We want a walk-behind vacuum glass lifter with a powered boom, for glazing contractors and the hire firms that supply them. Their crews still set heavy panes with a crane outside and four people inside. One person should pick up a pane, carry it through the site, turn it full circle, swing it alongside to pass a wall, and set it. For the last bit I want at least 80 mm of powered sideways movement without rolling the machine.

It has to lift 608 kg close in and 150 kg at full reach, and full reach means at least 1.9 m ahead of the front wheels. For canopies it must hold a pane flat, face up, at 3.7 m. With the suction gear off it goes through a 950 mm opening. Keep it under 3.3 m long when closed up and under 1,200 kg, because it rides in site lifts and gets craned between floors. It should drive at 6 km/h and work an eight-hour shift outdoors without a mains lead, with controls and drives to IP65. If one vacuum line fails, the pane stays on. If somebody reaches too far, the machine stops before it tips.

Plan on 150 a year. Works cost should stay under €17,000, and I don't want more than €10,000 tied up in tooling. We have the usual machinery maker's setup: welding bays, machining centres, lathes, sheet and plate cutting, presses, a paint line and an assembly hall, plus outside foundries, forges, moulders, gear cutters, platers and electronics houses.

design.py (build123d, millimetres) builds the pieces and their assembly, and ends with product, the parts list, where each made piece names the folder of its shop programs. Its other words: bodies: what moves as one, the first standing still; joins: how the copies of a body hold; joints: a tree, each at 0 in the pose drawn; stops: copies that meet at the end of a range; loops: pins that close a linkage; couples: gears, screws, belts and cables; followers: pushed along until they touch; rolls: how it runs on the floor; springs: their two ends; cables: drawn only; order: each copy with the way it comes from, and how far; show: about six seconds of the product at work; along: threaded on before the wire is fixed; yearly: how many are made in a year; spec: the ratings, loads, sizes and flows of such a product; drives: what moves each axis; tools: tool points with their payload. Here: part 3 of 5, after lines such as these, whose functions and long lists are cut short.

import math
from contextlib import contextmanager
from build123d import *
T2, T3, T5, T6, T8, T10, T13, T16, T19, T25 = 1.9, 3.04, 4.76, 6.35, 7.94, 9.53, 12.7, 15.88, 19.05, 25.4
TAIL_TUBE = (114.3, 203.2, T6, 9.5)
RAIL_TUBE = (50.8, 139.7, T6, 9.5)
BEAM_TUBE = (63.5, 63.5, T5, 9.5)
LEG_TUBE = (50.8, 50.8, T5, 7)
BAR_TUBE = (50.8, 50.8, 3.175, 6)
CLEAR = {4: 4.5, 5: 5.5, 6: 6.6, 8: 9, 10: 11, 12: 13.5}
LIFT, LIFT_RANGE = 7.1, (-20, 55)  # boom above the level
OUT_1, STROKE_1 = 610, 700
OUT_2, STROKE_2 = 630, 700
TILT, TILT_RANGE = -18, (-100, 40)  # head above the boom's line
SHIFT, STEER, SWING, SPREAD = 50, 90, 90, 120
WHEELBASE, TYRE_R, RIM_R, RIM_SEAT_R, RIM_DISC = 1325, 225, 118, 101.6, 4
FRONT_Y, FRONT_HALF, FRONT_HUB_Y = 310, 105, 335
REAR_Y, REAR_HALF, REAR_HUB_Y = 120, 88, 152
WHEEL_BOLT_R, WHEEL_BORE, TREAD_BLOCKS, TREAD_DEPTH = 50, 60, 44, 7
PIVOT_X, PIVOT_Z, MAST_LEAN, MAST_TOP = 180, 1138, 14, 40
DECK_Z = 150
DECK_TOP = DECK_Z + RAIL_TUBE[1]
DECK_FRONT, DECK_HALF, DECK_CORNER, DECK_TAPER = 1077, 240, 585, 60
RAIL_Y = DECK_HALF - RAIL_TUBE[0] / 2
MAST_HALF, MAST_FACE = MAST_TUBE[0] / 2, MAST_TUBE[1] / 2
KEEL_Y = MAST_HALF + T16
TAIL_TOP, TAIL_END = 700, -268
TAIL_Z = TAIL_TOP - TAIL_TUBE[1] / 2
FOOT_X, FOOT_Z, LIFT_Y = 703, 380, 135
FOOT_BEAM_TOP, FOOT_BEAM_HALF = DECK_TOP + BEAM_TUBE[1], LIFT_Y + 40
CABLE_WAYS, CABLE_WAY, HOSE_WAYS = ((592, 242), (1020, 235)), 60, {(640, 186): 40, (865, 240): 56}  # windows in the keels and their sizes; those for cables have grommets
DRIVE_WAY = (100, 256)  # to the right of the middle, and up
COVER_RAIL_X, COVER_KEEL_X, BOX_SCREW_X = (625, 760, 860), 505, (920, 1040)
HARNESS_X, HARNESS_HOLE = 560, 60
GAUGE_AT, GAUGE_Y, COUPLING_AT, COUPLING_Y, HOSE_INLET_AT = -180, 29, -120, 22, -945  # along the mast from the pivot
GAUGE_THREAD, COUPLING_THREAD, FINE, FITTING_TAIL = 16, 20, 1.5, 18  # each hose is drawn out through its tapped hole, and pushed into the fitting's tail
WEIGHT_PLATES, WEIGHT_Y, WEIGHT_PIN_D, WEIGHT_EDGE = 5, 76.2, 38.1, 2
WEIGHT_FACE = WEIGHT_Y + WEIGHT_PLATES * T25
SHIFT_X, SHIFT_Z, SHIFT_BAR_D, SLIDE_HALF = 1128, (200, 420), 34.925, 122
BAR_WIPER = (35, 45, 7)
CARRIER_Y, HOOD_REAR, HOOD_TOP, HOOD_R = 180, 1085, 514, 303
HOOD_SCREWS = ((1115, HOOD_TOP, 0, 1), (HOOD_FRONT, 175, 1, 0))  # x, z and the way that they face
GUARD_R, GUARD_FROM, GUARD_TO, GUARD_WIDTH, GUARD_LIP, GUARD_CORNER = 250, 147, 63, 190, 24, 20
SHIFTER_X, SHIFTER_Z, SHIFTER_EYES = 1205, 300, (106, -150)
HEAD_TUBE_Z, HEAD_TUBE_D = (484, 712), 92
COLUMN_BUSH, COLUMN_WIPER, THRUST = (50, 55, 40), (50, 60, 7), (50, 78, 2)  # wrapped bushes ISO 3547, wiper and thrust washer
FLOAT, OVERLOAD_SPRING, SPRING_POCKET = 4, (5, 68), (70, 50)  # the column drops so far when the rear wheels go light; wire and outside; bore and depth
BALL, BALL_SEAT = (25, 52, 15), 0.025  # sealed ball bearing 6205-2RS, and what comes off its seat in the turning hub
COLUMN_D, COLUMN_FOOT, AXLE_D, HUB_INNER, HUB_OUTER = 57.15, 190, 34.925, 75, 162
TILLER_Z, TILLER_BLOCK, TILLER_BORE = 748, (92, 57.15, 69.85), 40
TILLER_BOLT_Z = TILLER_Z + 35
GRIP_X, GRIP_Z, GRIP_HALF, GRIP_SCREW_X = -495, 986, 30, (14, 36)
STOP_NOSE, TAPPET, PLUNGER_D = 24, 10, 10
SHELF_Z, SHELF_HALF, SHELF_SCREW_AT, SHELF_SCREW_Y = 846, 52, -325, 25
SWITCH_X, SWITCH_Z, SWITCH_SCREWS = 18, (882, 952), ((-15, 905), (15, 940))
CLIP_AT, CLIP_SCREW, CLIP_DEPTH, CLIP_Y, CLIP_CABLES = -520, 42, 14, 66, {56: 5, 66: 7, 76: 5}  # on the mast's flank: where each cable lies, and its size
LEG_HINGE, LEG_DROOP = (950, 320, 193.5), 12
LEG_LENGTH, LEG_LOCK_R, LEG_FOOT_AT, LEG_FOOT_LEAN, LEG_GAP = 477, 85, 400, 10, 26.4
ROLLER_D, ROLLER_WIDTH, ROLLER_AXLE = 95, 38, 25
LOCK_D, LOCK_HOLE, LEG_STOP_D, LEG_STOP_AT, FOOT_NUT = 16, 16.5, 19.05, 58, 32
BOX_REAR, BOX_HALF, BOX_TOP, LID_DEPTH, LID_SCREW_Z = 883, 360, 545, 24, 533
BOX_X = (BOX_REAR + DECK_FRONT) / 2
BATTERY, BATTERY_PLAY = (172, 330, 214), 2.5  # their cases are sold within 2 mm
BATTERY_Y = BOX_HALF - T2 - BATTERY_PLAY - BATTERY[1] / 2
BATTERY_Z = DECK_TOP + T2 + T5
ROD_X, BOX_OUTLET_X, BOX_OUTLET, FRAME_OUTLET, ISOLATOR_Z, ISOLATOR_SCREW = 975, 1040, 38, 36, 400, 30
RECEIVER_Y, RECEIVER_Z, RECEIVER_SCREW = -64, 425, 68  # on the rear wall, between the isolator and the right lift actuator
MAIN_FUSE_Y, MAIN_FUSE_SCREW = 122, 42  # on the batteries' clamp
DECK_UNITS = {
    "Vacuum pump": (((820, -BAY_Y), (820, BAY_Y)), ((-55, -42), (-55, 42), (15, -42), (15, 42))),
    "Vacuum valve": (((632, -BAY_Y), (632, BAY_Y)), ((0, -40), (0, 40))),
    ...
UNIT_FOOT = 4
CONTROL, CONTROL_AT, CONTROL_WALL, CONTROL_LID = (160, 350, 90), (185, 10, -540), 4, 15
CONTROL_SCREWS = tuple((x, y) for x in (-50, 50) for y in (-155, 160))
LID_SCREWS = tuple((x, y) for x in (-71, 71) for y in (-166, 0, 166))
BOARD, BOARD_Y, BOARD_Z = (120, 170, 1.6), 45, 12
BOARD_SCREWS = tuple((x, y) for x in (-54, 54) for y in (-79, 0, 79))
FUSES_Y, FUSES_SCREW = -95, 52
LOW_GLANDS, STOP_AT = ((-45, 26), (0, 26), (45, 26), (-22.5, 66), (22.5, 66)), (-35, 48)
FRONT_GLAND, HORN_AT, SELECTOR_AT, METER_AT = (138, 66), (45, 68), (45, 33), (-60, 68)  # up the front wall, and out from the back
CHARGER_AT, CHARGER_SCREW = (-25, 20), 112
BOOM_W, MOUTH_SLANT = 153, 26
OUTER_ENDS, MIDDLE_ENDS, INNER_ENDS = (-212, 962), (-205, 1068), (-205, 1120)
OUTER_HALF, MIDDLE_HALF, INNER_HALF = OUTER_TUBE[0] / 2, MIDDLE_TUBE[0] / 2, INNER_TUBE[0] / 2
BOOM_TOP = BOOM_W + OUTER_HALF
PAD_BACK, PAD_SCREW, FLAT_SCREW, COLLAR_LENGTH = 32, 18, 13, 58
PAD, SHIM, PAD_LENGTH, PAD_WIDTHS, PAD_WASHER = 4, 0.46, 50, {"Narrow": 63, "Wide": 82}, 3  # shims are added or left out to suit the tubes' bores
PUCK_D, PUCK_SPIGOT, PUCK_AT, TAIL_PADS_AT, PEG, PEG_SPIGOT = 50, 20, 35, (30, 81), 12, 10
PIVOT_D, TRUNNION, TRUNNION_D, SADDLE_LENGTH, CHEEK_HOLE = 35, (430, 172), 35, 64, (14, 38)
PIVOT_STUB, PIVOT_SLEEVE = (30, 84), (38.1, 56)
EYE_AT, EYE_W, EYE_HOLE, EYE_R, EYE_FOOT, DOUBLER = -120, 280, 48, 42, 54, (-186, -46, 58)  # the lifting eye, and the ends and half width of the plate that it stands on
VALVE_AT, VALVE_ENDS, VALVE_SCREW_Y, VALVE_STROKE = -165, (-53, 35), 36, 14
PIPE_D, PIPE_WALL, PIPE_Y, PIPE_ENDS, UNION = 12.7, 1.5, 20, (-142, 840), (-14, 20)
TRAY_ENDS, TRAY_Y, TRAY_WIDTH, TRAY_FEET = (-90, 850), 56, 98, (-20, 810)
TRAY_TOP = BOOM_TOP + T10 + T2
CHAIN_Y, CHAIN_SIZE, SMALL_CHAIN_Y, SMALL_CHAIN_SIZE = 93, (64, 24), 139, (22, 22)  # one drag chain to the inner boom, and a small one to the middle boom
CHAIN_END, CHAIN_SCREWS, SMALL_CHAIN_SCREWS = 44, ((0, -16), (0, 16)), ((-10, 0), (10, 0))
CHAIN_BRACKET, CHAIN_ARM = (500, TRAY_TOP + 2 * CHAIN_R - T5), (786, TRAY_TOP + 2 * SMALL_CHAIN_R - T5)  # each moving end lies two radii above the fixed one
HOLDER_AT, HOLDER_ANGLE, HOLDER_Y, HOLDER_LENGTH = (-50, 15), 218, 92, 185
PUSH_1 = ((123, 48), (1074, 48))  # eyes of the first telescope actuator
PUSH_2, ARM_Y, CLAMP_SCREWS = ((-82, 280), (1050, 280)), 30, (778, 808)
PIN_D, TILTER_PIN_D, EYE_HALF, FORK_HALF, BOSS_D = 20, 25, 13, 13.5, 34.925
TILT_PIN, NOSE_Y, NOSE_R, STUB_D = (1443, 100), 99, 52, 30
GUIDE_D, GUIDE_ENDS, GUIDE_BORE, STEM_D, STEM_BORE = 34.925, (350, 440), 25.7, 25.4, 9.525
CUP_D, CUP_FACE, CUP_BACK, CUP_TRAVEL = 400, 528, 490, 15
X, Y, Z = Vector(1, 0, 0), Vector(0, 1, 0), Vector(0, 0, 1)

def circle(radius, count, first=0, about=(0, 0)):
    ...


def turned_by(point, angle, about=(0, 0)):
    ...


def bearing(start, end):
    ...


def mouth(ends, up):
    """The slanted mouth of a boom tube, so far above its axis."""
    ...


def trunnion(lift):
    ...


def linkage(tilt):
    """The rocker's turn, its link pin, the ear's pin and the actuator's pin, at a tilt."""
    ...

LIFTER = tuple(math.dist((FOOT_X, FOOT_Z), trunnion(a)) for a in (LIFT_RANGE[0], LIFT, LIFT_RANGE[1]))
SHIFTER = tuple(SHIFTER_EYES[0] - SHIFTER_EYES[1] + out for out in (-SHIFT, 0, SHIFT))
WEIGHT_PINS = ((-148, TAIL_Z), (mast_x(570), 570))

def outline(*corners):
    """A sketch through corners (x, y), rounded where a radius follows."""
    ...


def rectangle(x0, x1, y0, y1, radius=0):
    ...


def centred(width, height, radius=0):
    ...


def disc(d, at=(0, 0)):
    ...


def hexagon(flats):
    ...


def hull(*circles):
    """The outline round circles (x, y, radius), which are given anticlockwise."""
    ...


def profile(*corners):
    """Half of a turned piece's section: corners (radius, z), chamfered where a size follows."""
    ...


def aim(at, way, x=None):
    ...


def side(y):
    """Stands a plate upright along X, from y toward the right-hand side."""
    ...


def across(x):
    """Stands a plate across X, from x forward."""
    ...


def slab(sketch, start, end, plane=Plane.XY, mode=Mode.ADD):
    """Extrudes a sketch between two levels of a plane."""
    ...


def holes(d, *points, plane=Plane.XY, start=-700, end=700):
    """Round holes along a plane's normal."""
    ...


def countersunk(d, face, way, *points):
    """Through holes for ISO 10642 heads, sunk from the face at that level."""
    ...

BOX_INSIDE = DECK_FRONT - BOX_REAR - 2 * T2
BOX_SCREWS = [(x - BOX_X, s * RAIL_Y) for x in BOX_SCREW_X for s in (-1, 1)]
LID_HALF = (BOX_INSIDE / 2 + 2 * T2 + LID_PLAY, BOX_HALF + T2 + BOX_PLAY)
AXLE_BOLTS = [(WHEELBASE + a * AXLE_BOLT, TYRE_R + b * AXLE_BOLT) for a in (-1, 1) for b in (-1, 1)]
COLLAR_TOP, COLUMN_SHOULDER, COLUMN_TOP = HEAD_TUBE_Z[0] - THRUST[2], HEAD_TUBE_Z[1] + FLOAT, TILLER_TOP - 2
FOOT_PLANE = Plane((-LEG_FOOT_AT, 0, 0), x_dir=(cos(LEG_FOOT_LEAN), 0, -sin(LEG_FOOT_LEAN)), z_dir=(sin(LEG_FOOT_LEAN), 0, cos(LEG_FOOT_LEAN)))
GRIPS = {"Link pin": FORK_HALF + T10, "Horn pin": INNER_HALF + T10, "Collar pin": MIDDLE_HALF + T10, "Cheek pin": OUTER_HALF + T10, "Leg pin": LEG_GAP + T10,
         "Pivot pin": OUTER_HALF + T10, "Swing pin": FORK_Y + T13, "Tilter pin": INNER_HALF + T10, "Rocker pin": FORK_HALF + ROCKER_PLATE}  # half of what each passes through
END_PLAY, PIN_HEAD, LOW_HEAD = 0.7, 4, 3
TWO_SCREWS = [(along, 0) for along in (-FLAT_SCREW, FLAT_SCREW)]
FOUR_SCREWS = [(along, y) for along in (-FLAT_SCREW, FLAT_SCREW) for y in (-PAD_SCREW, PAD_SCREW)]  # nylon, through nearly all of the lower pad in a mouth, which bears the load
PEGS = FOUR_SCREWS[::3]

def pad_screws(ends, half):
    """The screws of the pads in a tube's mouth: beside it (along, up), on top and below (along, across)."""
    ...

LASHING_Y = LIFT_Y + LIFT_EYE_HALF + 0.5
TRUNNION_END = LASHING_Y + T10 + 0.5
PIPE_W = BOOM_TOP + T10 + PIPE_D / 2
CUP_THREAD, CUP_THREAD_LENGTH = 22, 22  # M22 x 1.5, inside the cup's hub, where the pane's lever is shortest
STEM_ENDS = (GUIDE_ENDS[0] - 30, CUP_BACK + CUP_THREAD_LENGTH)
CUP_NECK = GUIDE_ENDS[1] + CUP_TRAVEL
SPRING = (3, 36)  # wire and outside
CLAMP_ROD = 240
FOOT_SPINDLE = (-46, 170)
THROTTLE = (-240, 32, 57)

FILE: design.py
def make_tiller_head():
    with BuildPart() as p:  # it reaches back along -x from the tiller's end
        rows = ((0, 33, -30, 30), (-45, 38, -24, 40), (-105, 78, -18, 55), (-165, 76, -20, 60), (-225, 50, -25, 54), (-260, 48, -22, 46))
        loft([Plane.YZ.offset(x) * rectangle(-half, half, low, high, 16) for x, half, low, high in rows])
        slab(centred(TILLER_BLOCK[1], 48, 4), -5, 48, Plane.YZ)
        for s in (-1, 1):
            with BuildLine(Plane.XY.offset(4), mode=Mode.PRIVATE) as loop:
                FilletPolyline((-100, s * 50), (-108, s * 190), (-205, s * 200), (-236, s * 84), radius=36)
            path = Wire(loop.line.edges())
            sweep(Plane(path @ 0, z_dir=path % 0) * disc(30), path)
        slab(disc(30, THROTTLE[:2]), -THROTTLE[2], THROTTLE[2], Plane.XZ)
        holes(8, *[(x, 0) for x in GRIP_SCREW_X], plane=Plane.XZ)
    return p.part


def make_belly_button():
    with BuildPart() as p:
        slab(outline((-260, -24), (-260, 46), (-284, 42, 14), (-288, -20, 14)), -46, 46, Plane.XZ)
    return p.part


def make_throttle():
    with BuildPart() as p:  # a butterfly on z, outside the head's flank
        slab(disc(30), 0, 12)
        slab(hull((0, 0, 17), (34, 0, 6)), 4, 26)
        slab(hull((0, 0, 17), (-20, 0, 10)), 4, 26)
    return p.part


PLUNGER_Z = COLUMN_TOP + TAPPET + 0.63 * 6  # on the head of the M6 bolt that sets the switch


def make_overload_switch():
    with BuildPart() as p:  # closed while the column holds its plunger up
        slab(centred(2 * SWITCH_X, 42, 4), *SWITCH_Z)
        slab(disc(15), SHELF_Z + T6 + 4, SWITCH_Z[0])
        holes(PLUNGER_D + 0.1, (0, 0), start=SHELF_Z, end=SWITCH_Z[0])
        holes(CLEAR[4], *SWITCH_SCREWS, plane=Plane.YZ)
    return p.part


def make_overload_plunger():
    with BuildPart() as p:
        revolve(profile((0, PLUNGER_Z), (PLUNGER_D / 2, PLUNGER_Z, 1), (PLUNGER_D / 2, SWITCH_Z[0] - 3), (0, SWITCH_Z[0] - 3)), Axis.Z)
    return p.part


def chain_end(size, screws):
    """The end bracket of a drag chain, which runs off along -x."""
    with BuildPart() as p:
        wide, high = size
        extrude(centred(CHAIN_END, wide - 6), UNIT_FOOT)
        for y in (wide / 2 - 3, -wide / 2):
            slab(outline((-CHAIN_END / 2, 0), (CHAIN_END / 2, 0), (CHAIN_END / 2, high / 2, 4), (0, high, 10), (-CHAIN_END / 2, high, 8)), -y - 3, -y, Plane.XZ)
        countersunk(6, UNIT_FOOT, -1, *screws)
    return p.part


def make_chain_end():
    return chain_end(CHAIN_SIZE, CHAIN_SCREWS)


def make_small_chain_end():
    return chain_end(SMALL_CHAIN_SIZE, SMALL_CHAIN_SCREWS)


def make_cable_clip():
    with BuildPart() as p:  # z from the mast's flank
        extrude(rectangle(CLIP_SCREW - 8, max(CLIP_CABLES) + 6, -8, 8, 2), CLIP_DEPTH)
        holes(CLEAR[6], (CLIP_SCREW, 0))
        for x, d in CLIP_CABLES.items():
            holes(d, (x, CLIP_Y - MAST_HALF), plane=Plane.XZ)
    return p.part


TERMINALS = ((-55, 135), (55, 135))


def make_battery():
    with BuildPart() as p:
        extrude(centred(*BATTERY[:2], 8), BATTERY[2])
        for at in TERMINALS:
            slab(disc(20, at), BATTERY[2], BATTERY[2] + 12)
    return p.part


ISOLATOR_DEPTH = 40


def make_isolator():
    with BuildPart() as p:  # its flange lies on the wall, and the key stands along z
        slab(centred(46, 78, 12), 0, 8)
        slab(disc(38), -ISOLATOR_DEPTH, 0)
        slab(disc(22), 8, 28)
        slab(disc(10), 28, 46)
        slab(centred(10, 50, 4), 46, 62)
        holes(6, (0, -ISOLATOR_SCREW), (0, ISOLATOR_SCREW))
    return p.part


def unit_foot(name, length, width):
    extrude(centred(length, width, 5), UNIT_FOOT)
    holes(CLEAR[4], *DECK_UNITS[name][1])


def make_vacuum_pump():
    with BuildPart() as p:
        unit_foot("Vacuum pump", 140, 100)
        slab(disc(62, (0, 40)), -72, 30, Plane.YZ)
        slab(rectangle(-40, 0, -16, 16), UNIT_FOOT, 20)
        slab(rectangle(28, 76, -34, 34, 8), UNIT_FOOT, 92)
        slab(centred(64, 76, 10).moved(Pos(50, 0)), 92, 108)
    return p.part


def make_vacuum_valve():
    with BuildPart() as p:
        unit_foot("Vacuum valve", 44, 96)
        slab(centred(44, 56, 3), UNIT_FOOT, 48)
        for y in (-14, 14):  # its two vacuum switches
            slab(centred(32, 24, 6).moved(Pos(0, y)), 48, 84)
    return p.part


def make_reservoir():
    with BuildPart() as p:
        unit_foot("Reservoir", 106, 106)
        revolve(Plane.XZ * outline((0, UNIT_FOOT), (48, UNIT_FOOT), (48, 116, 24), (0, 116)), Axis.Z)
    return p.part


def make_traction_inverter():
    with BuildPart() as p:
        unit_foot("Traction inverter", 146, 100)
        slab(centred(110, 98, 6), UNIT_FOOT, 52)
        for x in range(-40, 41, 20):
            slab(disc(14, (x, 25)), 52, 62)
        slab(rectangle(-30, 30, -42, -18, 3), 52, 66)
    return p.part


def make_contactor():
    with BuildPart() as p:
        unit_foot("Contactor", 50, 96)
        slab(centred(50, 58, 4), UNIT_FOOT, 84)
        for y in (-16, 16):
            slab(disc(12, (0, y)), 84, 100)
    return p.part


def make_main_fuse():
    with BuildPart() as p:
        extrude(centred(40, 100, 5), UNIT_FOOT)
        slab(centred(40, 68, 4), UNIT_FOOT, 22)
        holes(CLEAR[4], (0, -MAIN_FUSE_SCREW), (0, MAIN_FUSE_SCREW))
    return p.part


def make_control_box():
    with BuildPart() as p:
        wide, high, deep = CONTROL
        extrude(centred(wide, high, 8), deep)
        slab(centred(wide - 2 * CONTROL_WALL, high - 2 * CONTROL_WALL, 4), CONTROL_WALL, deep, mode=Mode.SUBTRACT)
        for at in LID_SCREWS:
            slab(disc(14, at), CONTROL_WALL, deep)
        bosses = [(x, y + BOARD_Y) for x, y in BOARD_SCREWS] + [(s * FUSES_SCREW, FUSES_Y) for s in (-1, 1)]
        for at in bosses:
            slab(disc(9, at), CONTROL_WALL, BOARD_Z)
        holes(4, *bosses, start=2, end=BOARD_Z)
        holes(4, *LID_SCREWS, start=deep - 14)
        holes(CLEAR[4], *CONTROL_SCREWS)
        holes(32, *LOW_GLANDS, plane=Plane.XZ, start=high / 2 - 5)
        holes(32, FRONT_GLAND, plane=Plane.YZ, start=wide / 2 - 5)
        holes(22, STOP_AT, plane=Plane.XZ, end=5 - high / 2)
        holes(22, HORN_AT, SELECTOR_AT, METER_AT, plane=Plane.YZ, start=wide / 2 - 5)
    return p.part


def make_control_lid():
    with BuildPart() as p:
        wide, high, _ = CONTROL
        extrude(centred(wide, high, 8), CONTROL_LID)
        fillet(p.faces().sort_by(Axis.Z)[-1].edges(), 3)
        slab(centred(wide - 36, high - 36, 4), 0, CONTROL_LID - CONTROL_WALL, mode=Mode.SUBTRACT)
        holes(CLEAR[4], *LID_SCREWS)
        holes(8.5, *LID_SCREWS, start=CONTROL_LID - 5)
    return p.part


def make_gland():
    with BuildPart() as p:
        slab(disc(32), -9, 0)
        slab(hexagon(36), 0, 6)
        revolve(profile((0, 6), (17, 6), (17, 26, 4), (0, 26)), Axis.Z)
        holes(24, (0, 0))
    return p.part


def make_stop_button():
    with BuildPart() as p:
        revolve(profile((0, -40), (11, -40), (11, 0), (15, 0), (15, 8), (10, 8), (10, 18), (20, 18), (20, 30, 4), (0, 30)), Axis.Z)
    return p.part


def make_buzzer():
    with BuildPart() as p:
        revolve(profile((0, -30), (11, -30), (11, 0), (17, 0), (17, 14, 3), (0, 14)), Axis.Z)
    return p.part


def make_selector():
    with BuildPart() as p:  # gives the command to the pendant or to the radio
        revolve(profile((0, -22), (11, -22), (11, 0), (14.5, 0), (14.5, 9, 1.5), (0, 9)), Axis.Z)
        slab(centred(9, 27, 4), 9, 24)
    return p.part


def make_battery_meter():
    with BuildPart() as p:
        slab(disc(22), -20, 0)
        slab(centred(36, 62, 17), 0, 8)
        slab(centred(20, 42, 4), 7, 8, mode=Mode.SUBTRACT)
    return p.part


def make_fuse_block():
    with BuildPart() as p:
        extrude(centred(118, 50, 4), 4)
        slab(centred(88, 50, 4), 4, 32)
        holes(CLEAR[4], (-FUSES_SCREW, 0), (FUSES_SCREW, 0))
    return p.part


def cased(width, pitch, height, d, inlet=0):
    with BuildPart() as p:
        extrude(centred(width - 16, 2 * pitch + 18, 6), UNIT_FOOT)
        slab(centred(width, 2 * pitch - 20, 12), 0, height)
        fillet(p.faces().sort_by(Axis.Z)[-1].edges(), 8)
        holes(CLEAR[d], (0, -pitch), (0, pitch))
        if inlet:  # for the mains lead, under its cap
            slab(disc(inlet, (0, -pitch / 2)), height, height + 6)
    return p.part


def make_charger():
    return cased(92, CHARGER_SCREW, 58, 4, 32)


def make_receiver():
    return cased(48, RECEIVER_SCREW, 40, 6)


def make_pendant():
    with BuildPart() as p:
        slab(rectangle(-21, 21, 0, 24, 5), 0, 160, Plane.YZ)
        for x in range(25, 140, 22):
            for y in (-10, 10):
                slab(disc(13, (x, y)), 24, 26)
        for d, start, end in ((14.1, 0, 3), (18.1, 3, 6.1)):
            holes(d, (0, 14), plane=Plane.YZ, start=start, end=end)
    return p.part


def make_pendant_stop():
    with BuildPart() as p:  # on the pendant's upper end
        revolve(profile((0, -6), (9, -6), (9, -3), (7, -3), (7, 7), (13, 7), (13, 16, 3), (0, 16)), Axis.Z)
    return p.part


def make_gauge():
    with BuildPart() as p:
        r = GAUGE_THREAD / 2
        revolve(profile((0, -4), (3, -4), (3, -FITTING_TAIL), (r, -FITTING_TAIL, 1), (r, 10), (25, 10, 2), (25, 36, 1), (22, 36), (22, 34), (0, 34)), Axis.Z)
        slab(hexagon(19), 0, 8)
    return p.part


def make_mast_elbow():
    with BuildPart() as p:  # a push-in socket in its tail, and a quick coupling along x
        slab(disc(COUPLING_THREAD), -FITTING_TAIL, 0)
        slab(hexagon(24), 0, 6)
        slab(disc(18), 6, 27)
        slab(disc(14, (0, 17)), 0, 56, Plane.YZ)
        slab(disc(20, (0, 17)), 18, 44, Plane.YZ)
        holes(10, (0, 0), end=-2)
        holes(7, (0, 0), end=17)
        holes(10, (0, 17), plane=Plane.YZ, start=0)
    return p.part


def make_hose_coupling():
    with BuildPart() as p:  # a push-in socket in its tail, and a quick coupling along z
        revolve(profile((5, -FITTING_TAIL), (GAUGE_THREAD / 2, -FITTING_TAIL, 1), (GAUGE_THREAD / 2, 8), (9.5, 8), (9.5, 28, 1), (7, 28), (7, 38), (5, 38), (5, 22), (3.5, 22), (3.5, -2), (5, -2)), Axis.Z)
        slab(hexagon(19) - disc(7), 0, 7)
    return p.part


def make_elbow():
    with BuildPart() as p:  # its hose leaves along x
        slab(disc(12), -10, 0)
        slab(hexagon(17), 0, 6)
        slab(disc(17), 6, 27)
        slab(disc(16, (0, 17)), 0, 28, Plane.YZ)
        holes(7, (0, 0), end=17)
        holes(10, (0, 17), plane=Plane.YZ, start=0)
    return p.part


VALVE_PORT = PIPE_W - BOOM_TOP - T8


def make_hand_valve():
    with BuildPart() as p:  # the two pipes enter it from the front, each past its vacuum switch; the button on top frees the lever
        rear, front = VALVE_ENDS
        extrude(centred(30, 90, 4), 4)
        slab(rectangle(rear, front, -29, 29, 3), 0, 26)
        slab(rectangle(-30, 10, -9, 9, 2), 26, 43)
        slab(disc(9, (-20, 0)), 43, 49)
        for s in (-1, 1):
            slab(disc(17, (22, s * PIPE_Y)), 26, 46)
        holes(PIPE_D, (-PIPE_Y, VALVE_PORT), (PIPE_Y, VALVE_PORT), plane=Plane.YZ, start=PIPE_ENDS[0] - VALVE_AT)
        holes(12, (-PIPE_Y, VALVE_PORT), (PIPE_Y, VALVE_PORT), plane=Plane.YZ, end=rear + 13)
        holes(7.1, (0, 35), plane=Plane.YZ, end=6)
        holes(CLEAR[6], (0, -VALVE_SCREW_Y), (0, VALVE_SCREW_Y))
    return p.part


def make_valve_lever():
    with BuildPart() as p:  # pushed in, it joins the cups to the vacuum; pulled out, it vents them
        slab(disc(7, (0, 35)), -85, 6, Plane.YZ)
        with Locations((-88, 0, 35)):
            Sphere(9)
    return p.part


def make_union():
    with BuildPart() as p:  # z from the pipe's end
        rear, front = UNION
        revolve(profile((PIPE_D / 2, rear), (9, rear, 1), (9, front, 1), (5, front), (5, 4), (3.5, 4), (3.5, 0), (PIPE_D / 2, 0)), Axis.Z)
    return p.part


def make_manifold():
    with BuildPart() as p:  # one inlet and two quick couplings, upward
        extrude(centred(80, 26, 3), 4)
        slab(centred(50, 26, 2), 0, 22)
        for x in (-17, 0, 17):
            slab(disc(15, (x, 0)), 22, 52)
        holes(CLEAR[4], (-32, 0), (32, 0))
    return p.part


def make_cup_plate():
    with BuildPart() as p:  # the sleeve behind its hub ends the spring's travel
        floor, thread, bore, sleeve = STEM_ENDS[1] + 1, CUP_THREAD / 2, GUIDE_BORE / 2, SPRING[1] / 2 - SPRING[0] - 0.5
        revolve(profile((thread, CUP_BACK), (thread, floor), (5, floor), (5, CUP_FACE - 10), (180, CUP_FACE - 10), (180, CUP_FACE - 19), (60, CUP_FACE - 23), (34, CUP_BACK), (sleeve, CUP_BACK),
                        (sleeve, CUP_NECK), (bore, CUP_NECK), (bore, CUP_BACK)), Axis.Z)
        for at in circle(105, 6, 30):  # the heads of its maker's screws
            slab(Pos(*at) * hexagon(10), CUP_FACE - 26, CUP_FACE - 19)
    return p.part


def make_cup_seal():
    with BuildPart() as p:  # the lip that lies on the pane
        revolve(profile((180, CUP_FACE - 19), (CUP_D / 2 - 6, CUP_FACE - 19), (CUP_D / 2, CUP_FACE - 2, 1), (186, CUP_FACE - 2), (180, CUP_FACE - 10)), Axis.Z)
    return p.part


def make_cup_cover():
    with BuildPart() as p:  # guards the lip in transport, and is pulled off for work
        hem = [(r, CUP_FACE - 19 - 4 * (180 - r) / 120) for r in (132, 136)]
        revolve(Plane.XZ * outline((0, CUP_FACE - 2), (0, CUP_FACE), (CUP_D / 2 + 3, CUP_FACE, 3), (CUP_D / 2 - 6, CUP_FACE - 27, 12), (132, CUP_FACE - 29, 2), *hem,
                                   (136, CUP_FACE - 26.8), (CUP_D / 2 - 7.5, CUP_FACE - 25, 8), (CUP_D / 2 + 0.3, CUP_FACE - 2)), Axis.Z)
        pleat = Solid.make_cone(2.4, 1, 46, Plane((137, 0, CUP_FACE - 29.8), z_dir=(46, 6, 2.2)))
        add([pleat.moved(Rot(0, 0, angle)) for angle in range(0, 360, 18)])
    return p.part


def plug(section):
    with BuildPart() as p:
        wide, high, wall, radius = section
        extrude(centred(wide, high, radius), 5)
        slab(centred(wide - 2 * wall, high - 2 * wall, radius - wall), -14, 0)
        slab(centred(wide - 2 * wall - 5, high - 2 * wall - 5, 2), -14, 0, mode=Mode.SUBTRACT)
    return p.part


def make_arm_plug():
    return plug(BEAM_TUBE)


def make_bar_plug():
    return plug(BAR_TUBE)


def grommet(d, sheet):
    with BuildPart() as p:
        r = d / 2
        revolve(profile((r - 3, -2), (r + 2, -2), (r + 2, 0), (r, 0), (r, sheet), (r + 2, sheet), (r + 2, sheet + 2), (r - 3, sheet + 2)), Axis.Z)
    return p.part


def make_deck_grommet():
    return grommet(HARNESS_HOLE, T3)


def make_keel_grommet():
    return grommet(CABLE_WAY, T16)


def make_drive_grommet():
    return grommet(BOX_OUTLET, T10)


def make_box_grommet():
    return grommet(BOX_OUTLET, T2)


def make_frame_grommet():
    return grommet(FRAME_OUTLET, T5)


# ---------------------------------------------------------------- where each copy sits, in the order of assembly

PLACES, BODIES, JOINS, ORDER, SCREWS = {}, {"chassis": []}, [], [], {}
NOW = {"body": "chassis", "frame": Location(), "steps": ORDER}
HERE, FLIP = Location(), Rot(180, 0, 0)


def on(body, frame=HERE):
    """What follows belongs to this body, and is placed in this frame."""
    NOW.update(body=body, frame=frame)


def heading(frame, way):
    return [round(v, 6) for v in (Location((0, 0, 0), frame.orientation) * Pos(way)).position]


def point(frame, *at):
    return [round(v, 3) for v in (frame * Pos(*at)).position]


def step(names, place, way, travel):
    """way: where it comes from, in the frame; its own z if None. A list is a path of moves from its place outward."""
    if isinstance(way, list):
        NOW["steps"].append({"put": names, "path": [heading(NOW["frame"], move) for move in way]})
    else:
        NOW["steps"].append({"put": names, "from": heading(NOW["frame"] * place, Z) if way is None else heading(NOW["frame"], way), "travel": travel})

def seat(piece, place, body=None, **joins):
    PLACES.setdefault(piece, []).append(NOW["frame"] * place)
    name = f"{piece}-{len(PLACES[piece])}"
    BODIES.setdefault(body or NOW["body"], []).append(name)
    JOINS.extend([name, other, kind] for kind, others in joins.items() for other in ([others] if isinstance(others, str) else others))
    return name


def put(piece, place=HERE, way=None, travel=60, **joins):
    name = seat(piece, place, **joins)
    step([name], place, way, travel)
    return name


def unit(parts, way=None, travel=60):
    """The parts of one bought unit, each (piece, place, body), go in together."""
    names = [seat(*part) for part in parts]
    step(names, parts[0][1], way, travel)
    return names


@contextmanager
def bench(name, way, travel=200):
    """What is built aside first, and then brought in as one."""
    outer, frame, steps = NOW["steps"], NOW["frame"], []
    NOW["steps"] = steps
    yield
    NOW.update(steps=outer, frame=frame)
    outer.append({"group": name, "steps": steps})
    step(["@" + name], HERE, way, travel)


def screws(kind, d, length, *places, path=None, lock="thread lock"):
    """Screws that go in side by side."""
    piece = {"ISO4762": "Cap screw", "ISO7380": "Button screw", "ISO10642": "Countersunk screw", "ISO4017": "Hexagon bolt"}[kind] + f" M{d}x{length}, {lock}"
    SCREWS[piece] = (kind, d, length)
    names = [seat(piece, place) for place in places]
    step(names, places[0], path, length + 5)
    return names


def washers(piece, places):
    step([seat(piece, place) for place in places], places[0], None, 15)


def retain(place, washer="End washer", thickness=T5, d=10, length=20, onward=()):
    """A washer and a screw on the end of a pin; onward: their way in, where that isn't straight."""
    path = [Vector(heading(place, Z)) * (length + 18), *onward] if onward else None
    put(washer, place, path, 15)
    screws("ISO7380", d, length, place * Pos(0, 0, thickness), path=path)


def pinned(piece, middle, onward=()):
    """A headed pin along the z of its middle, with its washer and screw."""
    half = GRIPS[piece]
    name = put(piece, middle * Pos(0, 0, half), travel=2 * half + 10)
    end = middle * Pos(0, 0, -half - END_PLAY) * FLIP
    retain(end, *{"Pivot pin": (), "Swing pin": (), "Tilter pin": ("Bar washer", 2.5)}.get(piece, ("Pin washer", 2, 8, 16)), onward=onward)
    return name


def bushed(piece, length, middle, half, into):
    """A bush pressed into each end of a boss."""
    for turn in (HERE, FLIP):
        put(piece, middle * turn * Pos(0, 0, half - length), travel=length + 5, press=into)


def pair(inner, thickness):
    """Two upright plates, so far to the right and to the left of the middle, each with the side that it comes from."""
    return (side(-inner), -Y), (side(inner + thickness), Y)


def crosswise(x, z, y=0):
    """z points to the right."""
    return Pos(x, y, z) * Rot(90, 0, 0)


def outward(x, z, y, hand):
    """z points away from the middle, on the left (1) or on the right (-1)."""
    return Pos(x, hand * y, z) * Rot(-90 * hand, 0, 0)


def pitched(x, z, angle):
    return Pos(x, 0, z) * Rot(0, -angle, 0)


def actuator(name, place, length, case, rod, twist=0):
    """A screw actuator from its rear eye along x. Its maker bolts the tube to the gear case"""
    return [*[(f"{name} {part}", place, case) for part in ("drive", "tube", "cap")], (name + " rod", place * Pos(length, 0, 0) * Rot(twist, 0, 0), rod)]


HANDS = {-1: "right", 1: "left"}
MAST = pitched(PIVOT_X, PIVOT_Z, MAST_LEAN)
MAST_BACK = MAST * Rot(0, -90, 0)  # x up the mast, z to the rear
CONTROL_BOX = MAST * Pos(*CONTROL_AT) * Rot(90, 0, 0)
BOOM = pitched(PIVOT_X, PIVOT_Z, LIFT)
MIDDLE = BOOM * Pos(OUT_1, 0, 0)
INNER = MIDDLE * Pos(OUT_2, 0, 0)
ROCKER_TURN, LINK_REAR, LINK_FRONT, TILT_EYE = linkage(TILT)
HEAD = INNER * pitched(*TILT_PIN, TILT)
AXIAL = across(0)  # z along the head, y up
LEGS = {hand: Pos(LEG_HINGE[0], hand * LEG_HINGE[1], LEG_HINGE[2]) * Rot(-hand * LEG_DROOP, 0, 0) for hand in HANDS}

# Chassis weldment, MAG
floor = put("Floor", Pos(0, 0, DECK_Z - T5))
mast = put("Mast", MAST_BACK, Z, weld=floor)
put("Mast cap", MAST * Pos(0, 0, MAST_TOP), weld=mast)
pivot_boss = put("Pivot boss", crosswise(PIVOT_X, PIVOT_Z), travel=130, weld=mast)
keels = [put("Keel", place, way, weld=[floor, mast]) for place, way in pair(MAST_HALF, T16)]
slide_tubes = [put("Slide tube", crosswise(SHIFT_X, z), travel=200, weld=keels) for z in SHIFT_Z]
tail = put("Tail", Pos(0, 0, TAIL_Z), -X, weld=mast)
put("Tail plate", across(TAIL_END - T10), -X, weld=tail)
head_tube = put("Head tube", Pos(0, 0, HEAD_TUBE_Z[0]), travel=230, weld=tail)
steering_stop = put("Steering stop", Pos(0, 0, TAIL_TOP - TAIL_TUBE[1] - T25), -Z, weld=tail)
for at, into in zip(WEIGHT_PINS, (tail, mast)):
    put("Weight pin", crosswise(*at), travel=280, weld=into)
rails, leg_lugs, leg_stops = [], {}, {}
for hand, keel in zip(HANDS, keels):
    level = DECK_Z + RAIL_TUBE[1] / 2
    corner = put("Corner rail", Pos(DECK_CORNER, hand * RAIL_Y, level) * Rot(0, 0, hand * DECK_TAPER) * (FLIP if hand < 0 else HERE), Z, 160, weld=[floor, keel])
    rails.append(put(f"{HANDS[hand].title()} rail", Pos(0, hand * RAIL_Y, level), Z, 160, weld=[floor, corner]))
    put(f"{HANDS[hand].title()} front plate", Pos(0, KEEL_Y if hand > 0 else -DECK_HALF, DECK_Z) * across(DECK_FRONT - T10), Z, 330, weld=[keel, rails[-1]])
    lug = lambda z: LEGS[hand] * Pos(0, 0, z + T10 / 2) * (FLIP if hand > 0 else HERE) * Pos(0, 0, -T10 / 2)
    leg_lugs[hand] = put("Leg lug", lug(LEG_GAP), hand * Y, weld=rails[-1])
    put("Lower leg lug", lug(-LEG_GAP - T10), hand * Y, weld=rails[-1])
    x, y = turned_by((-LEG_STOP_AT, -(LEG_TUBE[0] + LEG_STOP_D) / 2), SPREAD)
    leg_stops[hand] = put("Leg stop", LEGS[hand] * Pos(x, -hand * y, -10), Vector(heading(LEGS[hand], hand * Y)), 100, weld=leg_lugs[hand])
foot_beam = put("Foot beam", Pos(FOOT_X, 0, DECK_TOP + BEAM_TUBE[1] / 2) * Rot(0, 0, 90), weld=keels)
for hand in HANDS:
    put("Beam cap", outward(FOOT_X, FOOT_BEAM_TOP - BEAM_TUBE[1] / 2, FOOT_BEAM_HALF, hand), weld=foot_beam)
    for place, _ in pair(FORK_HALF, T10):
        put("Foot lug", Pos(FOOT_X, hand * LIFT_Y, FOOT_Z) * place, Z, weld=foot_beam)
for z in (FORK_HALF, -FORK_HALF - T10):
    put("Chassis lug", Pos(SHIFTER_X, SHIFTER_EYES[0], SHIFTER_Z + z), Y, weld=keels[1])
put("Control bracket", CONTROL_BOX, X, weld=mast)
bushed("Large bush", 30, crosswise(PIVOT_X, PIVOT_Z), OUTER_HALF - 0.5, pivot_boss)
for z, tube in zip(SHIFT_Z, slide_tubes):
    bushed("Large bush", 30, crosswise(SHIFT_X, z), SLIDE_HALF - BAR_WIPER[2], tube)
    bushed("Bar wiper", BAR_WIPER[2], crosswise(SHIFT_X, z), SLIDE_HALF, tube)
put("Column bush", Pos(0, 0, HEAD_TUBE_Z[0] + SPRING_POCKET[1]), -Z, 100, press=head_tube)
put("Column bush", Pos(0, 0, HEAD_TUBE_Z[1] - COLUMN_WIPER[2] - COLUMN_BUSH[2]), press=head_tube)
put("Column wiper", Pos(0, 0, HEAD_TUBE_Z[1] - COLUMN_WIPER[2]), travel=15, press=head_tube)
put("Drive grommet", Pos(0, -DRIVE_WAY[0], DRIVE_WAY[1]) * across(DECK_FRONT - T10), travel=20, snap="Right front plate-1")
for keel, (place, way) in zip(keels, pair(MAST_HALF, T16)):
    for at in CABLE_WAYS:
        put("Keel grommet", place * Pos(*at), way, 22, snap=keel)

# Front carrier, side shift and drive
on("carrier")
for z in SHIFT_Z:
    put("Shift bar", crosswise(SHIFT_X, z), travel=320)
for hand, (place, way) in zip(HANDS, pair(CARRIER_Y, T13)):
    with bench(f"{HANDS[hand]} carrier side", way, 80):
        plate = put("Carrier side", place)
        put("Mudguard", Pos(WHEELBASE, 0, TYRE_R) * dict(zip(HANDS, pair(CARRIER_Y + T13, GUARD_WIDTH)))[hand][0], way, weld=plate)
        for z in (FORK_HALF, -FORK_HALF - T10) if hand < 0 else ():
            put("Carrier lug", Pos(SHIFTER_X, SHIFTER_EYES[1], SHIFTER_Z + z), Y, weld=plate)
    for z in SHIFT_Z:
        retain(outward(SHIFT_X, z, CARRIER_Y + T13, hand), "Bar washer", 2.5)
shifter = unit(actuator("Shift", Pos(SHIFTER_X, SHIFTER_EYES[0], SHIFTER_Z) * Rot(0, 0, -90), SHIFTER[1], "chassis", "carrier", 90), X, 300)
for body, y in zip(("chassis", "carrier"), SHIFTER_EYES):
    on(body)
    pinned("Link pin", Pos(SHIFTER_X, y, SHIFTER_Z))
transaxle, *half_shafts = unit([("Transaxle", crosswise(WHEELBASE, TYRE_R), "carrier"), *[("Half shaft", outward(WHEELBASE, TYRE_R, 0, hand), f"{HANDS[hand]} front wheel") for hand in HANDS]], -Z, 330)
for hand in HANDS:
    screws("ISO4017", 10, 25, *[outward(x, z, CARRIER_Y + T13, hand) for x, z in AXLE_BOLTS])
put("Hood", HERE, X + Z, 150)
for x, z, u, w in HOOD_SCREWS:
    screws("ISO7380", 6, 12, *[aim((x + u * T2, hand * (CARRIER_Y + T13 / 2), z + w * T2), (u, 0, w)) for hand in HANDS])


def wheel(end, x, y, hub_y, hand):
    on(f"{HANDS[hand]} {end.lower()} wheel")
    place = outward(x, TYRE_R, y, hand)
    unit([(f"{end} rim", place), (f"{end} tyre", place)], travel=230)
    screws("ISO4017", 12, 20, *[outward(x, TYRE_R, hub_y + RIM_DISC, hand) * Pos(*at) for at in circle(WHEEL_BOLT_R, 4, 45)])


for hand in HANDS:
    wheel("Front", WHEELBASE, FRONT_Y, FRONT_HUB_Y, hand)


def taper_bearing(place, outer, inner, housing):
    cup, cone = unit([("Taper cup", place, outer), ("Taper cone", place, inner)], travel=40)
    JOINS.append([cup, housing, "press"])
    return cone


# Steering column, rear wheels and tiller
on("steering")
with bench("steering column", -Z, 350):
    column = put("Column")
    stop_collar = put("Stop collar", Pos(0, 0, COLLAR_TOP - T10), travel=350, weld=column)
    put("Rear axle", crosswise(0, TYRE_R), travel=240, weld=column)
    thrust_washer = put("Thrust washer", Pos(0, 0, COLLAR_TOP), travel=350)
    on("chassis")
    overload_spring = put("Overload spring", Pos(0, 0, HEAD_TUBE_Z[0]), travel=350)
on("steering")
rain_disc = put("Rain disc", Pos(0, 0, COLUMN_SHOULDER), travel=120)
put("Column nut", Pos(0, 0, COLUMN_SHOULDER + T5), travel=120)
put("Tappet nut", Pos(0, 0, COLUMN_TOP), travel=15)
tappet, = screws("ISO4017", 6, 20, Pos(0, 0, COLUMN_TOP + TAPPET))
for hand in HANDS:
    axis, body = outward(0, TYRE_R, 0, hand), f"{HANDS[hand]} rear wheel"
    with bench(f"{HANDS[hand]} hub", hand * Y, 130):
        on(body)
        hub = put("Hub", axis)
        for z, way in ((HUB_INNER, -hand * Y), (HUB_OUTER - BALL[2], hand * Y)):
            outer_ring, _ = unit([("Ball outer", axis * Pos(0, 0, z), body), ("Ball inner", axis * Pos(0, 0, z), "steering")], way, 25)
            JOINS.append([outer_ring, hub, "press"])
            if z == HUB_INNER:
                on("steering")
                put("Hub spacer", axis * Pos(0, 0, HUB_INNER + BALL[2]), travel=80)
    put("Axle washer", axis * Pos(0, 0, HUB_OUTER), travel=40)
    put("Axle nut", axis * Pos(0, 0, HUB_OUTER + T5), travel=35)
    wheel("Rear", 0, REAR_Y, REAR_HUB_Y, hand)
on("steering")
with bench("tiller", Z, 100):
    block = put("Tiller block", Pos(0, 0, TILLER_Z))
    tiller_sides = [put("Tiller side", place, way, weld=block) for place, way in pair(TILLER_BLOCK[1] / 2, T5)]
    put("Tiller strap", HERE, Z, weld=tiller_sides)
TILLER_HALF = TILLER_BLOCK[1] / 2 + T5
screws("ISO4017", 12, 85, outward(0, TILLER_BOLT_Z, TILLER_HALF, -1))
put("Tiller nut", outward(0, TILLER_BOLT_Z, TILLER_HALF, 1), travel=30)
GRIP = Pos(GRIP_X, 0, GRIP_Z)
unit([("Tiller head", GRIP), ("Belly button", GRIP), *[("Throttle", GRIP * outward(*THROTTLE, hand)) for hand in HANDS]], -X)
for hand in HANDS:
    screws("ISO7380", 8, 25, *[outward(GRIP_X + x, GRIP_Z, TILLER_HALF, hand) for x in GRIP_SCREW_X])
on("chassis")
with bench("sensor shelf", [Vector(heading(MAST, Z)) * 9, -Y * 150]):
    shelf = put("Shelf")
    arm = put("Sensor arm", side(T5 / 2), Z, weld=shelf)
    put("Sensor post", across(SWITCH_X), -X, weld=arm)
screws("ISO4762", 6, 16, *[MAST_BACK * Pos(SHELF_SCREW_AT, hand * SHELF_SCREW_Y, MAST_FACE + T6) for hand in HANDS])
_, plunger = unit([("Overload switch", HERE), ("Overload plunger", HERE, "overload plunger")], Z, 140)
screws("ISO4762", 4, 40, *[aim((-SWITCH_X, y, z), -X) for y, z in SWITCH_SCREWS])
CLIP = MAST * crosswise(0, CLIP_AT, -MAST_HALF)
put("Cable clip", CLIP, travel=30)
screws("ISO7380", 6, 20, CLIP * Pos(CLIP_SCREW, 0, CLIP_DEPTH), lock="nylon patch")

# Vacuum and power units in the deck, its covers, and the battery box
on("chassis")
for piece, (places, pattern) in DECK_UNITS.items():
    for x, y in places:
        put(piece, Pos(x, y, DECK_Z), travel=160)
        screws("ISO4762", 4, 8, *[Pos(x + dx, y + dy, DECK_Z + UNIT_FOOT) for dx, dy in pattern])
put("Rear cover", Pos(0, 0, DECK_TOP + T3) * FLIP, -Y, 260)
put("Deck grommet", Pos(HARNESS_X, 0, DECK_TOP), Y, 300)
put("Rear cover", Pos(0, 0, DECK_TOP), Y, 260)
put("Front cover", Pos(0, 0, DECK_TOP), Z, 80)
screws("ISO7380", 6, 12, *[Pos(x, hand * y, DECK_TOP + T3) for x, y in (*[(x, RAIL_Y) for x in COVER_RAIL_X], (COVER_KEEL_X, KEEL_Y - T16 / 2)) for hand in HANDS])
BOX = Pos(BOX_X, 0, DECK_TOP)
with bench("battery box", Z, 260):
    tray = put("Box tray", BOX)
    for piece, x, way in (("Box back", BOX_REAR, -X), ("Box front", DECK_FRONT - T2, X)):
        put(piece, Pos(0, 0, DECK_TOP) * across(x), way, weld=tray)
    put("Rod weld nut", Pos(ROD_X, 0, DECK_TOP + T2), travel=270, weld=tray)
    BATTERY_FRAME = BOX * Pos(0, 0, 24)
    battery_frame = put("Battery frame", BATTERY_FRAME, Z, 260, weld=["Box back-1", "Box front-1"])
    for s in (-1, 1):
        put("Small weld nut", aim((BOX_X + s * BOX_INSIDE / 2, 0, LID_SCREW_Z), -s * X), travel=20, weld="Box front-1" if s > 0 else "Box back-1")
        put("Small weld nut", aim((BOX_REAR + T2, RECEIVER_Y, RECEIVER_Z + s * RECEIVER_SCREW), X), travel=20, weld="Box back-1")
    put("Box grommet", Pos(BOX_OUTLET_X, 0, DECK_TOP), -Z, 20, snap=tray)
    put("Frame grommet", BATTERY_FRAME * Pos(BOX_OUTLET_X - BOX_X, 0), travel=250, snap=battery_frame)
    ISOLATOR = aim((BOX_REAR, 0, ISOLATOR_Z), -X, -Y)
    put("Isolator", ISOLATOR)
    screws("ISO7380", 6, 10, *[ISOLATOR * Pos(0, s * ISOLATOR_SCREW, -T2) * FLIP for s in (-1, 1)], path=[X * 60, Z * 220])
    RECEIVER = aim((BOX_REAR, RECEIVER_Y, RECEIVER_Z), -X, -Y)
    put("Receiver", RECEIVER)
    screws("ISO7380", 6, 12, *[RECEIVER * Pos(0, s * RECEIVER_SCREW, UNIT_FOOT) for s in (-1, 1)], lock="nylon patch")
screws("ISO7380", 6, 12, *[BOX * Pos(x, y, T2) for x, y in BOX_SCREWS])
for hand in HANDS:
    bay = Pos(BOX_X, hand * BATTERY_Y, BATTERY_Z) * Rot(0, 0, 90 - 90 * hand)
    mat = put("Battery mat", bay * Pos(0, 0, -T5), travel=270)
    put("Battery", bay * Rot(0, 0, 180), travel=270, rests=mat)
put("Clamp rod", Pos(ROD_X, 0, DECK_TOP + CLAMP_ROD), travel=270)
put("Battery clamp", Pos(ROD_X, 0, BATTERY_Z + BATTERY[2]))
put("Clamp nut", Pos(ROD_X, 0, BATTERY_Z + BATTERY[2] + T5))
MAIN_FUSE = Pos(ROD_X, MAIN_FUSE_Y, BATTERY_Z + BATTERY[2] + T5)
put("Main fuse", MAIN_FUSE)
screws("ISO4762", 4, 8, *[MAIN_FUSE * Pos(0, s * MAIN_FUSE_SCREW, UNIT_FOOT) for s in (-1, 1)])
put("Box lid", Pos(BOX_X, 0, BOX_TOP + T2))
for s in (-1, 1):
    put("Lid knob", aim((BOX_X + s * LID_HALF[0], 0, LID_SCREW_Z), s * X), travel=20)

# Stabilisers
legs, leg_locks = {}, {}
for hand, frame in LEGS.items():
    name, tip = f"{HANDS[hand]} stabiliser", aim((-LEG_LENGTH, 0, 0), -X)
    on(name, frame)
    with bench(name, hand * Y, 160):
        legs[hand] = put("Leg")
        boss = put("Leg boss", weld=legs[hand])
        put("Foot nut", FOOT_PLANE.location, travel=70, weld=legs[hand])
        put("Roller axle", tip, weld=legs[hand])
        bushed("Small bush", 25, HERE, LEG_GAP - 0.4, boss)
        on(f"{HANDS[hand]} roller", frame)
        for k in range(2):
            put("Roller", tip * Pos(0, 0, 6.3 + k * ROLLER_WIDTH), travel=90)
        on(name, frame)
        retain(tip * Pos(0, 0, 6.6 + 2 * ROLLER_WIDTH))
        on(f"{HANDS[hand]} foot", frame)
        spindle = put("Foot spindle", FOOT_PLANE.location, -FOOT_PLANE.z_dir, 200)
        put("Foot knob", FOOT_PLANE.location * Pos(0, 0, FOOT_SPINDLE[1] - 20), travel=30)
        put("Knob pin", FOOT_PLANE.location * crosswise(0, FOOT_SPINDLE[1] - 12, 13), travel=30, press=spindle)
    on("chassis", frame)
    pinned("Leg pin", FLIP)
    on(f"{HANDS[hand]} leg lock", frame)
    leg_locks[hand] = put("Leg lock", Pos(-LEG_LOCK_R, 0, LEG_GAP + T10), travel=80)

# Control box, charger, gauges
on("chassis", CONTROL_BOX)
put("Control box", travel=100)
washers("Sealing washer", [Pos(x, y, CONTROL_WALL) for x, y in CONTROL_SCREWS])
screws("ISO7380", 4, 10, *[Pos(x, y, CONTROL_WALL + 2) for x, y in CONTROL_SCREWS], lock="nylon patch")
put("Control board", Pos(0, BOARD_Y, BOARD_Z), travel=100)
screws("ISO7380", 4, 10, *[Pos(x, y + BOARD_Y, BOARD_Z + BOARD[2]) for x, y in BOARD_SCREWS], lock="nylon patch")
put("Fuse block", Pos(0, FUSES_Y, BOARD_Z), travel=100)
screws("ISO7380", 4, 12, *[Pos(s * FUSES_SCREW, FUSES_Y, BOARD_Z + 4) for s in (-1, 1)], lock="nylon patch")
for x, z in LOW_GLANDS:
    put("Gland", aim((x, -CONTROL[1] / 2, z), -Y, Z), travel=20)
put("Stop button", aim((STOP_AT[0], CONTROL[1] / 2, STOP_AT[1]), Y), travel=50)
for piece, at in (("Gland", FRONT_GLAND), ("Buzzer", HORN_AT), ("Selector", SELECTOR_AT), ("Battery meter", METER_AT)):
    put(piece, aim((CONTROL[0] / 2, *at), X, Z), travel=40)
put("Control lid", Pos(0, 0, CONTROL[2]))
screws("ISO4762", 4, 20, *[Pos(x, y, CONTROL[2] + CONTROL_LID - 5) for x, y in LID_SCREWS], lock="nylon patch")
CHARGER = Pos(*CHARGER_AT, -T5) * FLIP
put("Charger", CHARGER, travel=120)
screws("ISO7380", 4, 8, *[CHARGER * Pos(0, s * CHARGER_SCREW, UNIT_FOOT) for s in (-1, 1)], lock="nylon patch")
on("chassis", MAST_BACK)
for hand in HANDS:
    put("Gauge", Pos(GAUGE_AT, hand * GAUGE_Y, MAST_FACE), travel=25)
    put("Mast elbow", Pos(COUPLING_AT, hand * COUPLING_Y, MAST_FACE), travel=25)

# Counterweights
on("chassis")
for hand in HANDS:
    put("Inner weight", *dict(zip(HANDS, pair(MAST_HALF, WEIGHT_Y - MAST_HALF)))[hand], 160)
    for k in range(WEIGHT_PLATES):
        put("Weight", *dict(zip(HANDS, pair(WEIGHT_Y + k * T25, T25)))[hand], 140)
    for at in WEIGHT_PINS:
        retain(outward(*at, WEIGHT_FACE, hand))


def tail_pads(size, ends, half):
    """Two pads on pegs on top of a tube's tail, and a puck in each other wall."""
    for at in TAIL_PADS_AT:
        top = Pos(ends[0] + at, 0, BOOM_W + half)
        for spot in PEGS:
            put("Peg", top * Pos(*spot), travel=15)
        put(size + " shim", top, travel=15)
        put(size + " pad", top * Pos(0, 0, SHIM), travel=15)
    for k in (1, 2, 3):
        wall = Pos(ends[0] + PUCK_AT, 0, BOOM_W) * Rot(90 * k, 0, 0) * Pos(0, 0, half)
        put("Puck shim", wall, travel=20)
        put("Puck", wall * Pos(0, 0, SHIM), travel=20)


def mouth_faces(ends, half):
    """On the tube's axis, at its upper and at its lower pad; z points to the pad."""
    return [Pos(mouth(ends, up) - PAD_BACK, 0, BOOM_W) * turn for up, turn in ((half, HERE), (-half, FLIP))]


def pads(size, ends, half):
    """Shims and pads go into a tube's mouth, and the tips of their screws hold them."""
    beside, layers = pad_screws(ends, half)[0], (("shim", half - T5 - SHIM, SHIM), ("pad", half - T5 - SHIM - PAD, PAD))
    for k, hand in enumerate(HANDS):
        for layer, level, thickness in layers:
            put(f"Side {layer}", Pos(ends[1] - PAD_BACK, 0, BOOM_W) * pair(level, thickness)[k][0], X, 75)
        padded([outward(x, BOOM_W + up, half + T10, hand) for x, up in beside])
    for face, pattern in zip(mouth_faces(ends, half), (TWO_SCREWS, FOUR_SCREWS)):
        for layer, level, _ in layers:
            put(f"{size} {layer}", face * Pos(0, 0, level), X, 65)
        (padded if pattern == TWO_SCREWS else soled)([face * Pos(*at, half + T10) for at in pattern])


def padded(places):
    washers("Pad washer", places)
    screws("ISO7380", 8, 20, *[place * Pos(0, 0, PAD_WASHER) for place in places])


def soled(places):
    washers("Sole washer", places)
    for row, way in ((places[:2], -X), (places[2:], X)):
        step([seat("Sole screw", place * Pos(0, 0, 2)) for place in row], row[0], [-Z * 20.5, way * 70], None)


def chain_bracket(piece, place, pattern):
    put(piece, place, travel=30)
    screws("ISO10642", 6, 12, *[place * Pos(*at, UNIT_FOOT) for at in pattern])


def bosses(piece, at, half, plates):
    for hand, plate in zip(HANDS, plates):
        put(piece, outward(*at, FORK_HALF, hand), Z if at[1] > BOOM_W else -Z, 120, weld=plate)


def straps(pieces, ends, half, tube):
    return [put(piece, face * Pos(0, 0, half), weld=tube) for piece, face in zip(pieces, mouth_faces(ends, half))]


# Outer boom
on("boom", BOOM)
with bench("outer boom", Z, 200):
    outer_tube = put("Outer tube", Pos(0, 0, BOOM_W))
    put("Boom cap", Pos(0, 0, BOOM_W) * across(OUTER_ENDS[0] - T3), -X, weld=outer_tube)
    cheeks = [put("Cheek", place, way, weld=outer_tube) for place, way in pair(OUTER_HALF, T10)]
    bosses("Cheek boss", PUSH_1[0], OUTER_HALF, cheeks)
    saddle = put("Saddle", Pos(TRUNNION[0], 0, BOOM_TOP), weld=outer_tube)
    for hand, (place, way) in zip(HANDS, pair(OUTER_HALF, T19)):
        plate = put("Saddle side", Pos(TRUNNION[0], 0, 0) * place, way, weld=[outer_tube, saddle])
        put("Trunnion", outward(*TRUNNION, 0, hand), weld=plate)
    straps(("Outer strap", "Guide strap"), OUTER_ENDS, OUTER_HALF, outer_tube)
    for place, way in pair(OUTER_HALF, T10):
        put("Outer collar", Pos(0, 0, BOOM_W) * place, way, weld=outer_tube)
    doubler = put("Valve pad", Pos(VALVE_AT, 0, BOOM_TOP), weld=outer_tube)
    put("Lifting eye", across(EYE_AT), Z, weld=doubler)
    tray_feet = [put("Tray foot", Pos(x, 0, BOOM_TOP), weld=outer_tube) for x in TRAY_FEET]
    for hand in HANDS:
        pipe = put("Pipe", Pos(0, hand * PIPE_Y, PIPE_W), [X * 50, Z * 40], weld=saddle)
        put("Union", Pos(0, hand * PIPE_Y, PIPE_W) * across(PIPE_ENDS[1]), [X * 15, Z * 40], press=pipe)  # a push-in collet
    put("Chain tray", Pos(0, 0, BOOM_TOP + T10), weld=[saddle, *tray_feet])
    stub = put("Holder stub", outward(*HOLDER_AT, OUTER_HALF + T10, -1), weld=cheeks[0])
    HOLDER = pitched(*HOLDER_AT, HOLDER_ANGLE) * FLIP * Pos(0, HOLDER_Y, -14)
    holder = put("Pendant holder", HOLDER, -Y, weld=stub)
    VALVE = Pos(VALVE_AT, 0, BOOM_TOP + T8)
    hand_valve = unit([("Hand valve", VALVE), ("Valve lever", VALVE, "valve lever")], -X)
    screws("ISO4762", 6, 10, *[VALVE * Pos(0, hand * VALVE_SCREW_Y, 4) for hand in HANDS])
    for hand in HANDS:
        put("Elbow", VALVE * aim((VALVE_ENDS[0], hand * PIPE_Y, VALVE_PORT), -X, -Z), travel=20)
    chain_bracket("Chain end", Pos(TRAY_FEET[1], CHAIN_Y, TRAY_TOP), CHAIN_SCREWS)
    chain_bracket("Small chain end", Pos(TRAY_FEET[1], SMALL_CHAIN_Y, TRAY_TOP), SMALL_CHAIN_SCREWS)
pinned("Pivot pin", crosswise(0, 0))
stub_end = outward(0, 0, GRIPS["Pivot pin"] + PIVOT_STUB[1] + 0.5, -1)
put("Pivot sleeve", stub_end * Pos(0, 0, -PIVOT_SLEEVE[1]), travel=70)
retain(stub_end, "Bar washer", 2.5)
pendant, _ = unit([("Pendant", HOLDER * Pos(-5, 26, T2)), ("Pendant stop", HOLDER * aim((-5, 26, T2 + 14), -X))])
JOINS.append([pendant, holder, "magnet"])

# Lift actuators
lifters, LIFT_LINE = {}, bearing((FOOT_X, FOOT_Z), trunnion(LIFT))
for hand in HANDS:
    on("chassis")
    place = Pos(0, hand * LIFT_Y, 0) * pitched(FOOT_X, FOOT_Z, LIFT_LINE) * FLIP
    lifters[hand] = unit(actuator("Lift", place, LIFTER[1], f"{HANDS[hand]} lifter", f"{HANDS[hand]} lift rod"), hand * Y, 60)
    foot = Vector(FOOT_X, hand * LIFT_Y, FOOT_Z)
    ORDER[-1] = {"put": lifters[hand], "turn": {"at": point(BOOM, TRUNNION[0], 0, TRUNNION[1]), "axis": [0, 1, 0], "angle": -4}, "from": [0, hand, 0], "travel": 260}
    pinned("Link pin", outward(FOOT_X, FOOT_Z, LIFT_Y, hand), [Z * 300, X * 400])
    on(f"{HANDS[hand]} lashing plate", BOOM)
    put("Lashing plate", Pos(0, hand * (LASHING_Y + T10 / 2), 0) * pitched(*TRUNNION, -LIFT) * side(T10 / 2), hand * Y, 20)
    on("boom", BOOM)
    put("Trunnion washer", outward(*TRUNNION, TRUNNION_END, hand), travel=15)
    bolt, = screws("ISO4017", 12, 30, outward(*TRUNNION, TRUNNION_END + T8, hand))
    put("Bolt cap", outward(*TRUNNION, TRUNNION_END + T8, hand), travel=15, press=bolt)

# Middle boom
on("middle boom", MIDDLE)
with bench("middle boom", X, 630):
    middle_tube = put("Middle tube", Pos(0, 0, BOOM_W))
    arm_strap, _ = straps(("Middle strap", "Middle sole"), MIDDLE_ENDS, MIDDLE_HALF, middle_tube)
    collars = [put("Middle collar", Pos(0, 0, BOOM_W) * place, way, weld=middle_tube) for place, way in pair(MIDDLE_HALF, T10)]
    bosses("Collar boss", PUSH_1[1], MIDDLE_HALF, collars)
    arms = [put("Actuator arm", place, Z, weld=arm_strap) for place, _ in pair(ARM_Y, T10)]
    put("Chain arm", Pos(CHAIN_ARM[0], 0, CHAIN_ARM[1]), Y, weld=arms[1])
    chain_bracket("Small chain end", Pos(CHAIN_ARM[0], SMALL_CHAIN_Y, CHAIN_ARM[1] + T5), SMALL_CHAIN_SCREWS)
    tail_pads("Wide", MIDDLE_ENDS, MIDDLE_HALF)
on("boom", BOOM)
pads("Wide", OUTER_ENDS, OUTER_HALF)

# Inner boom with its nose, and both telescope actuators
on("inner boom", INNER)
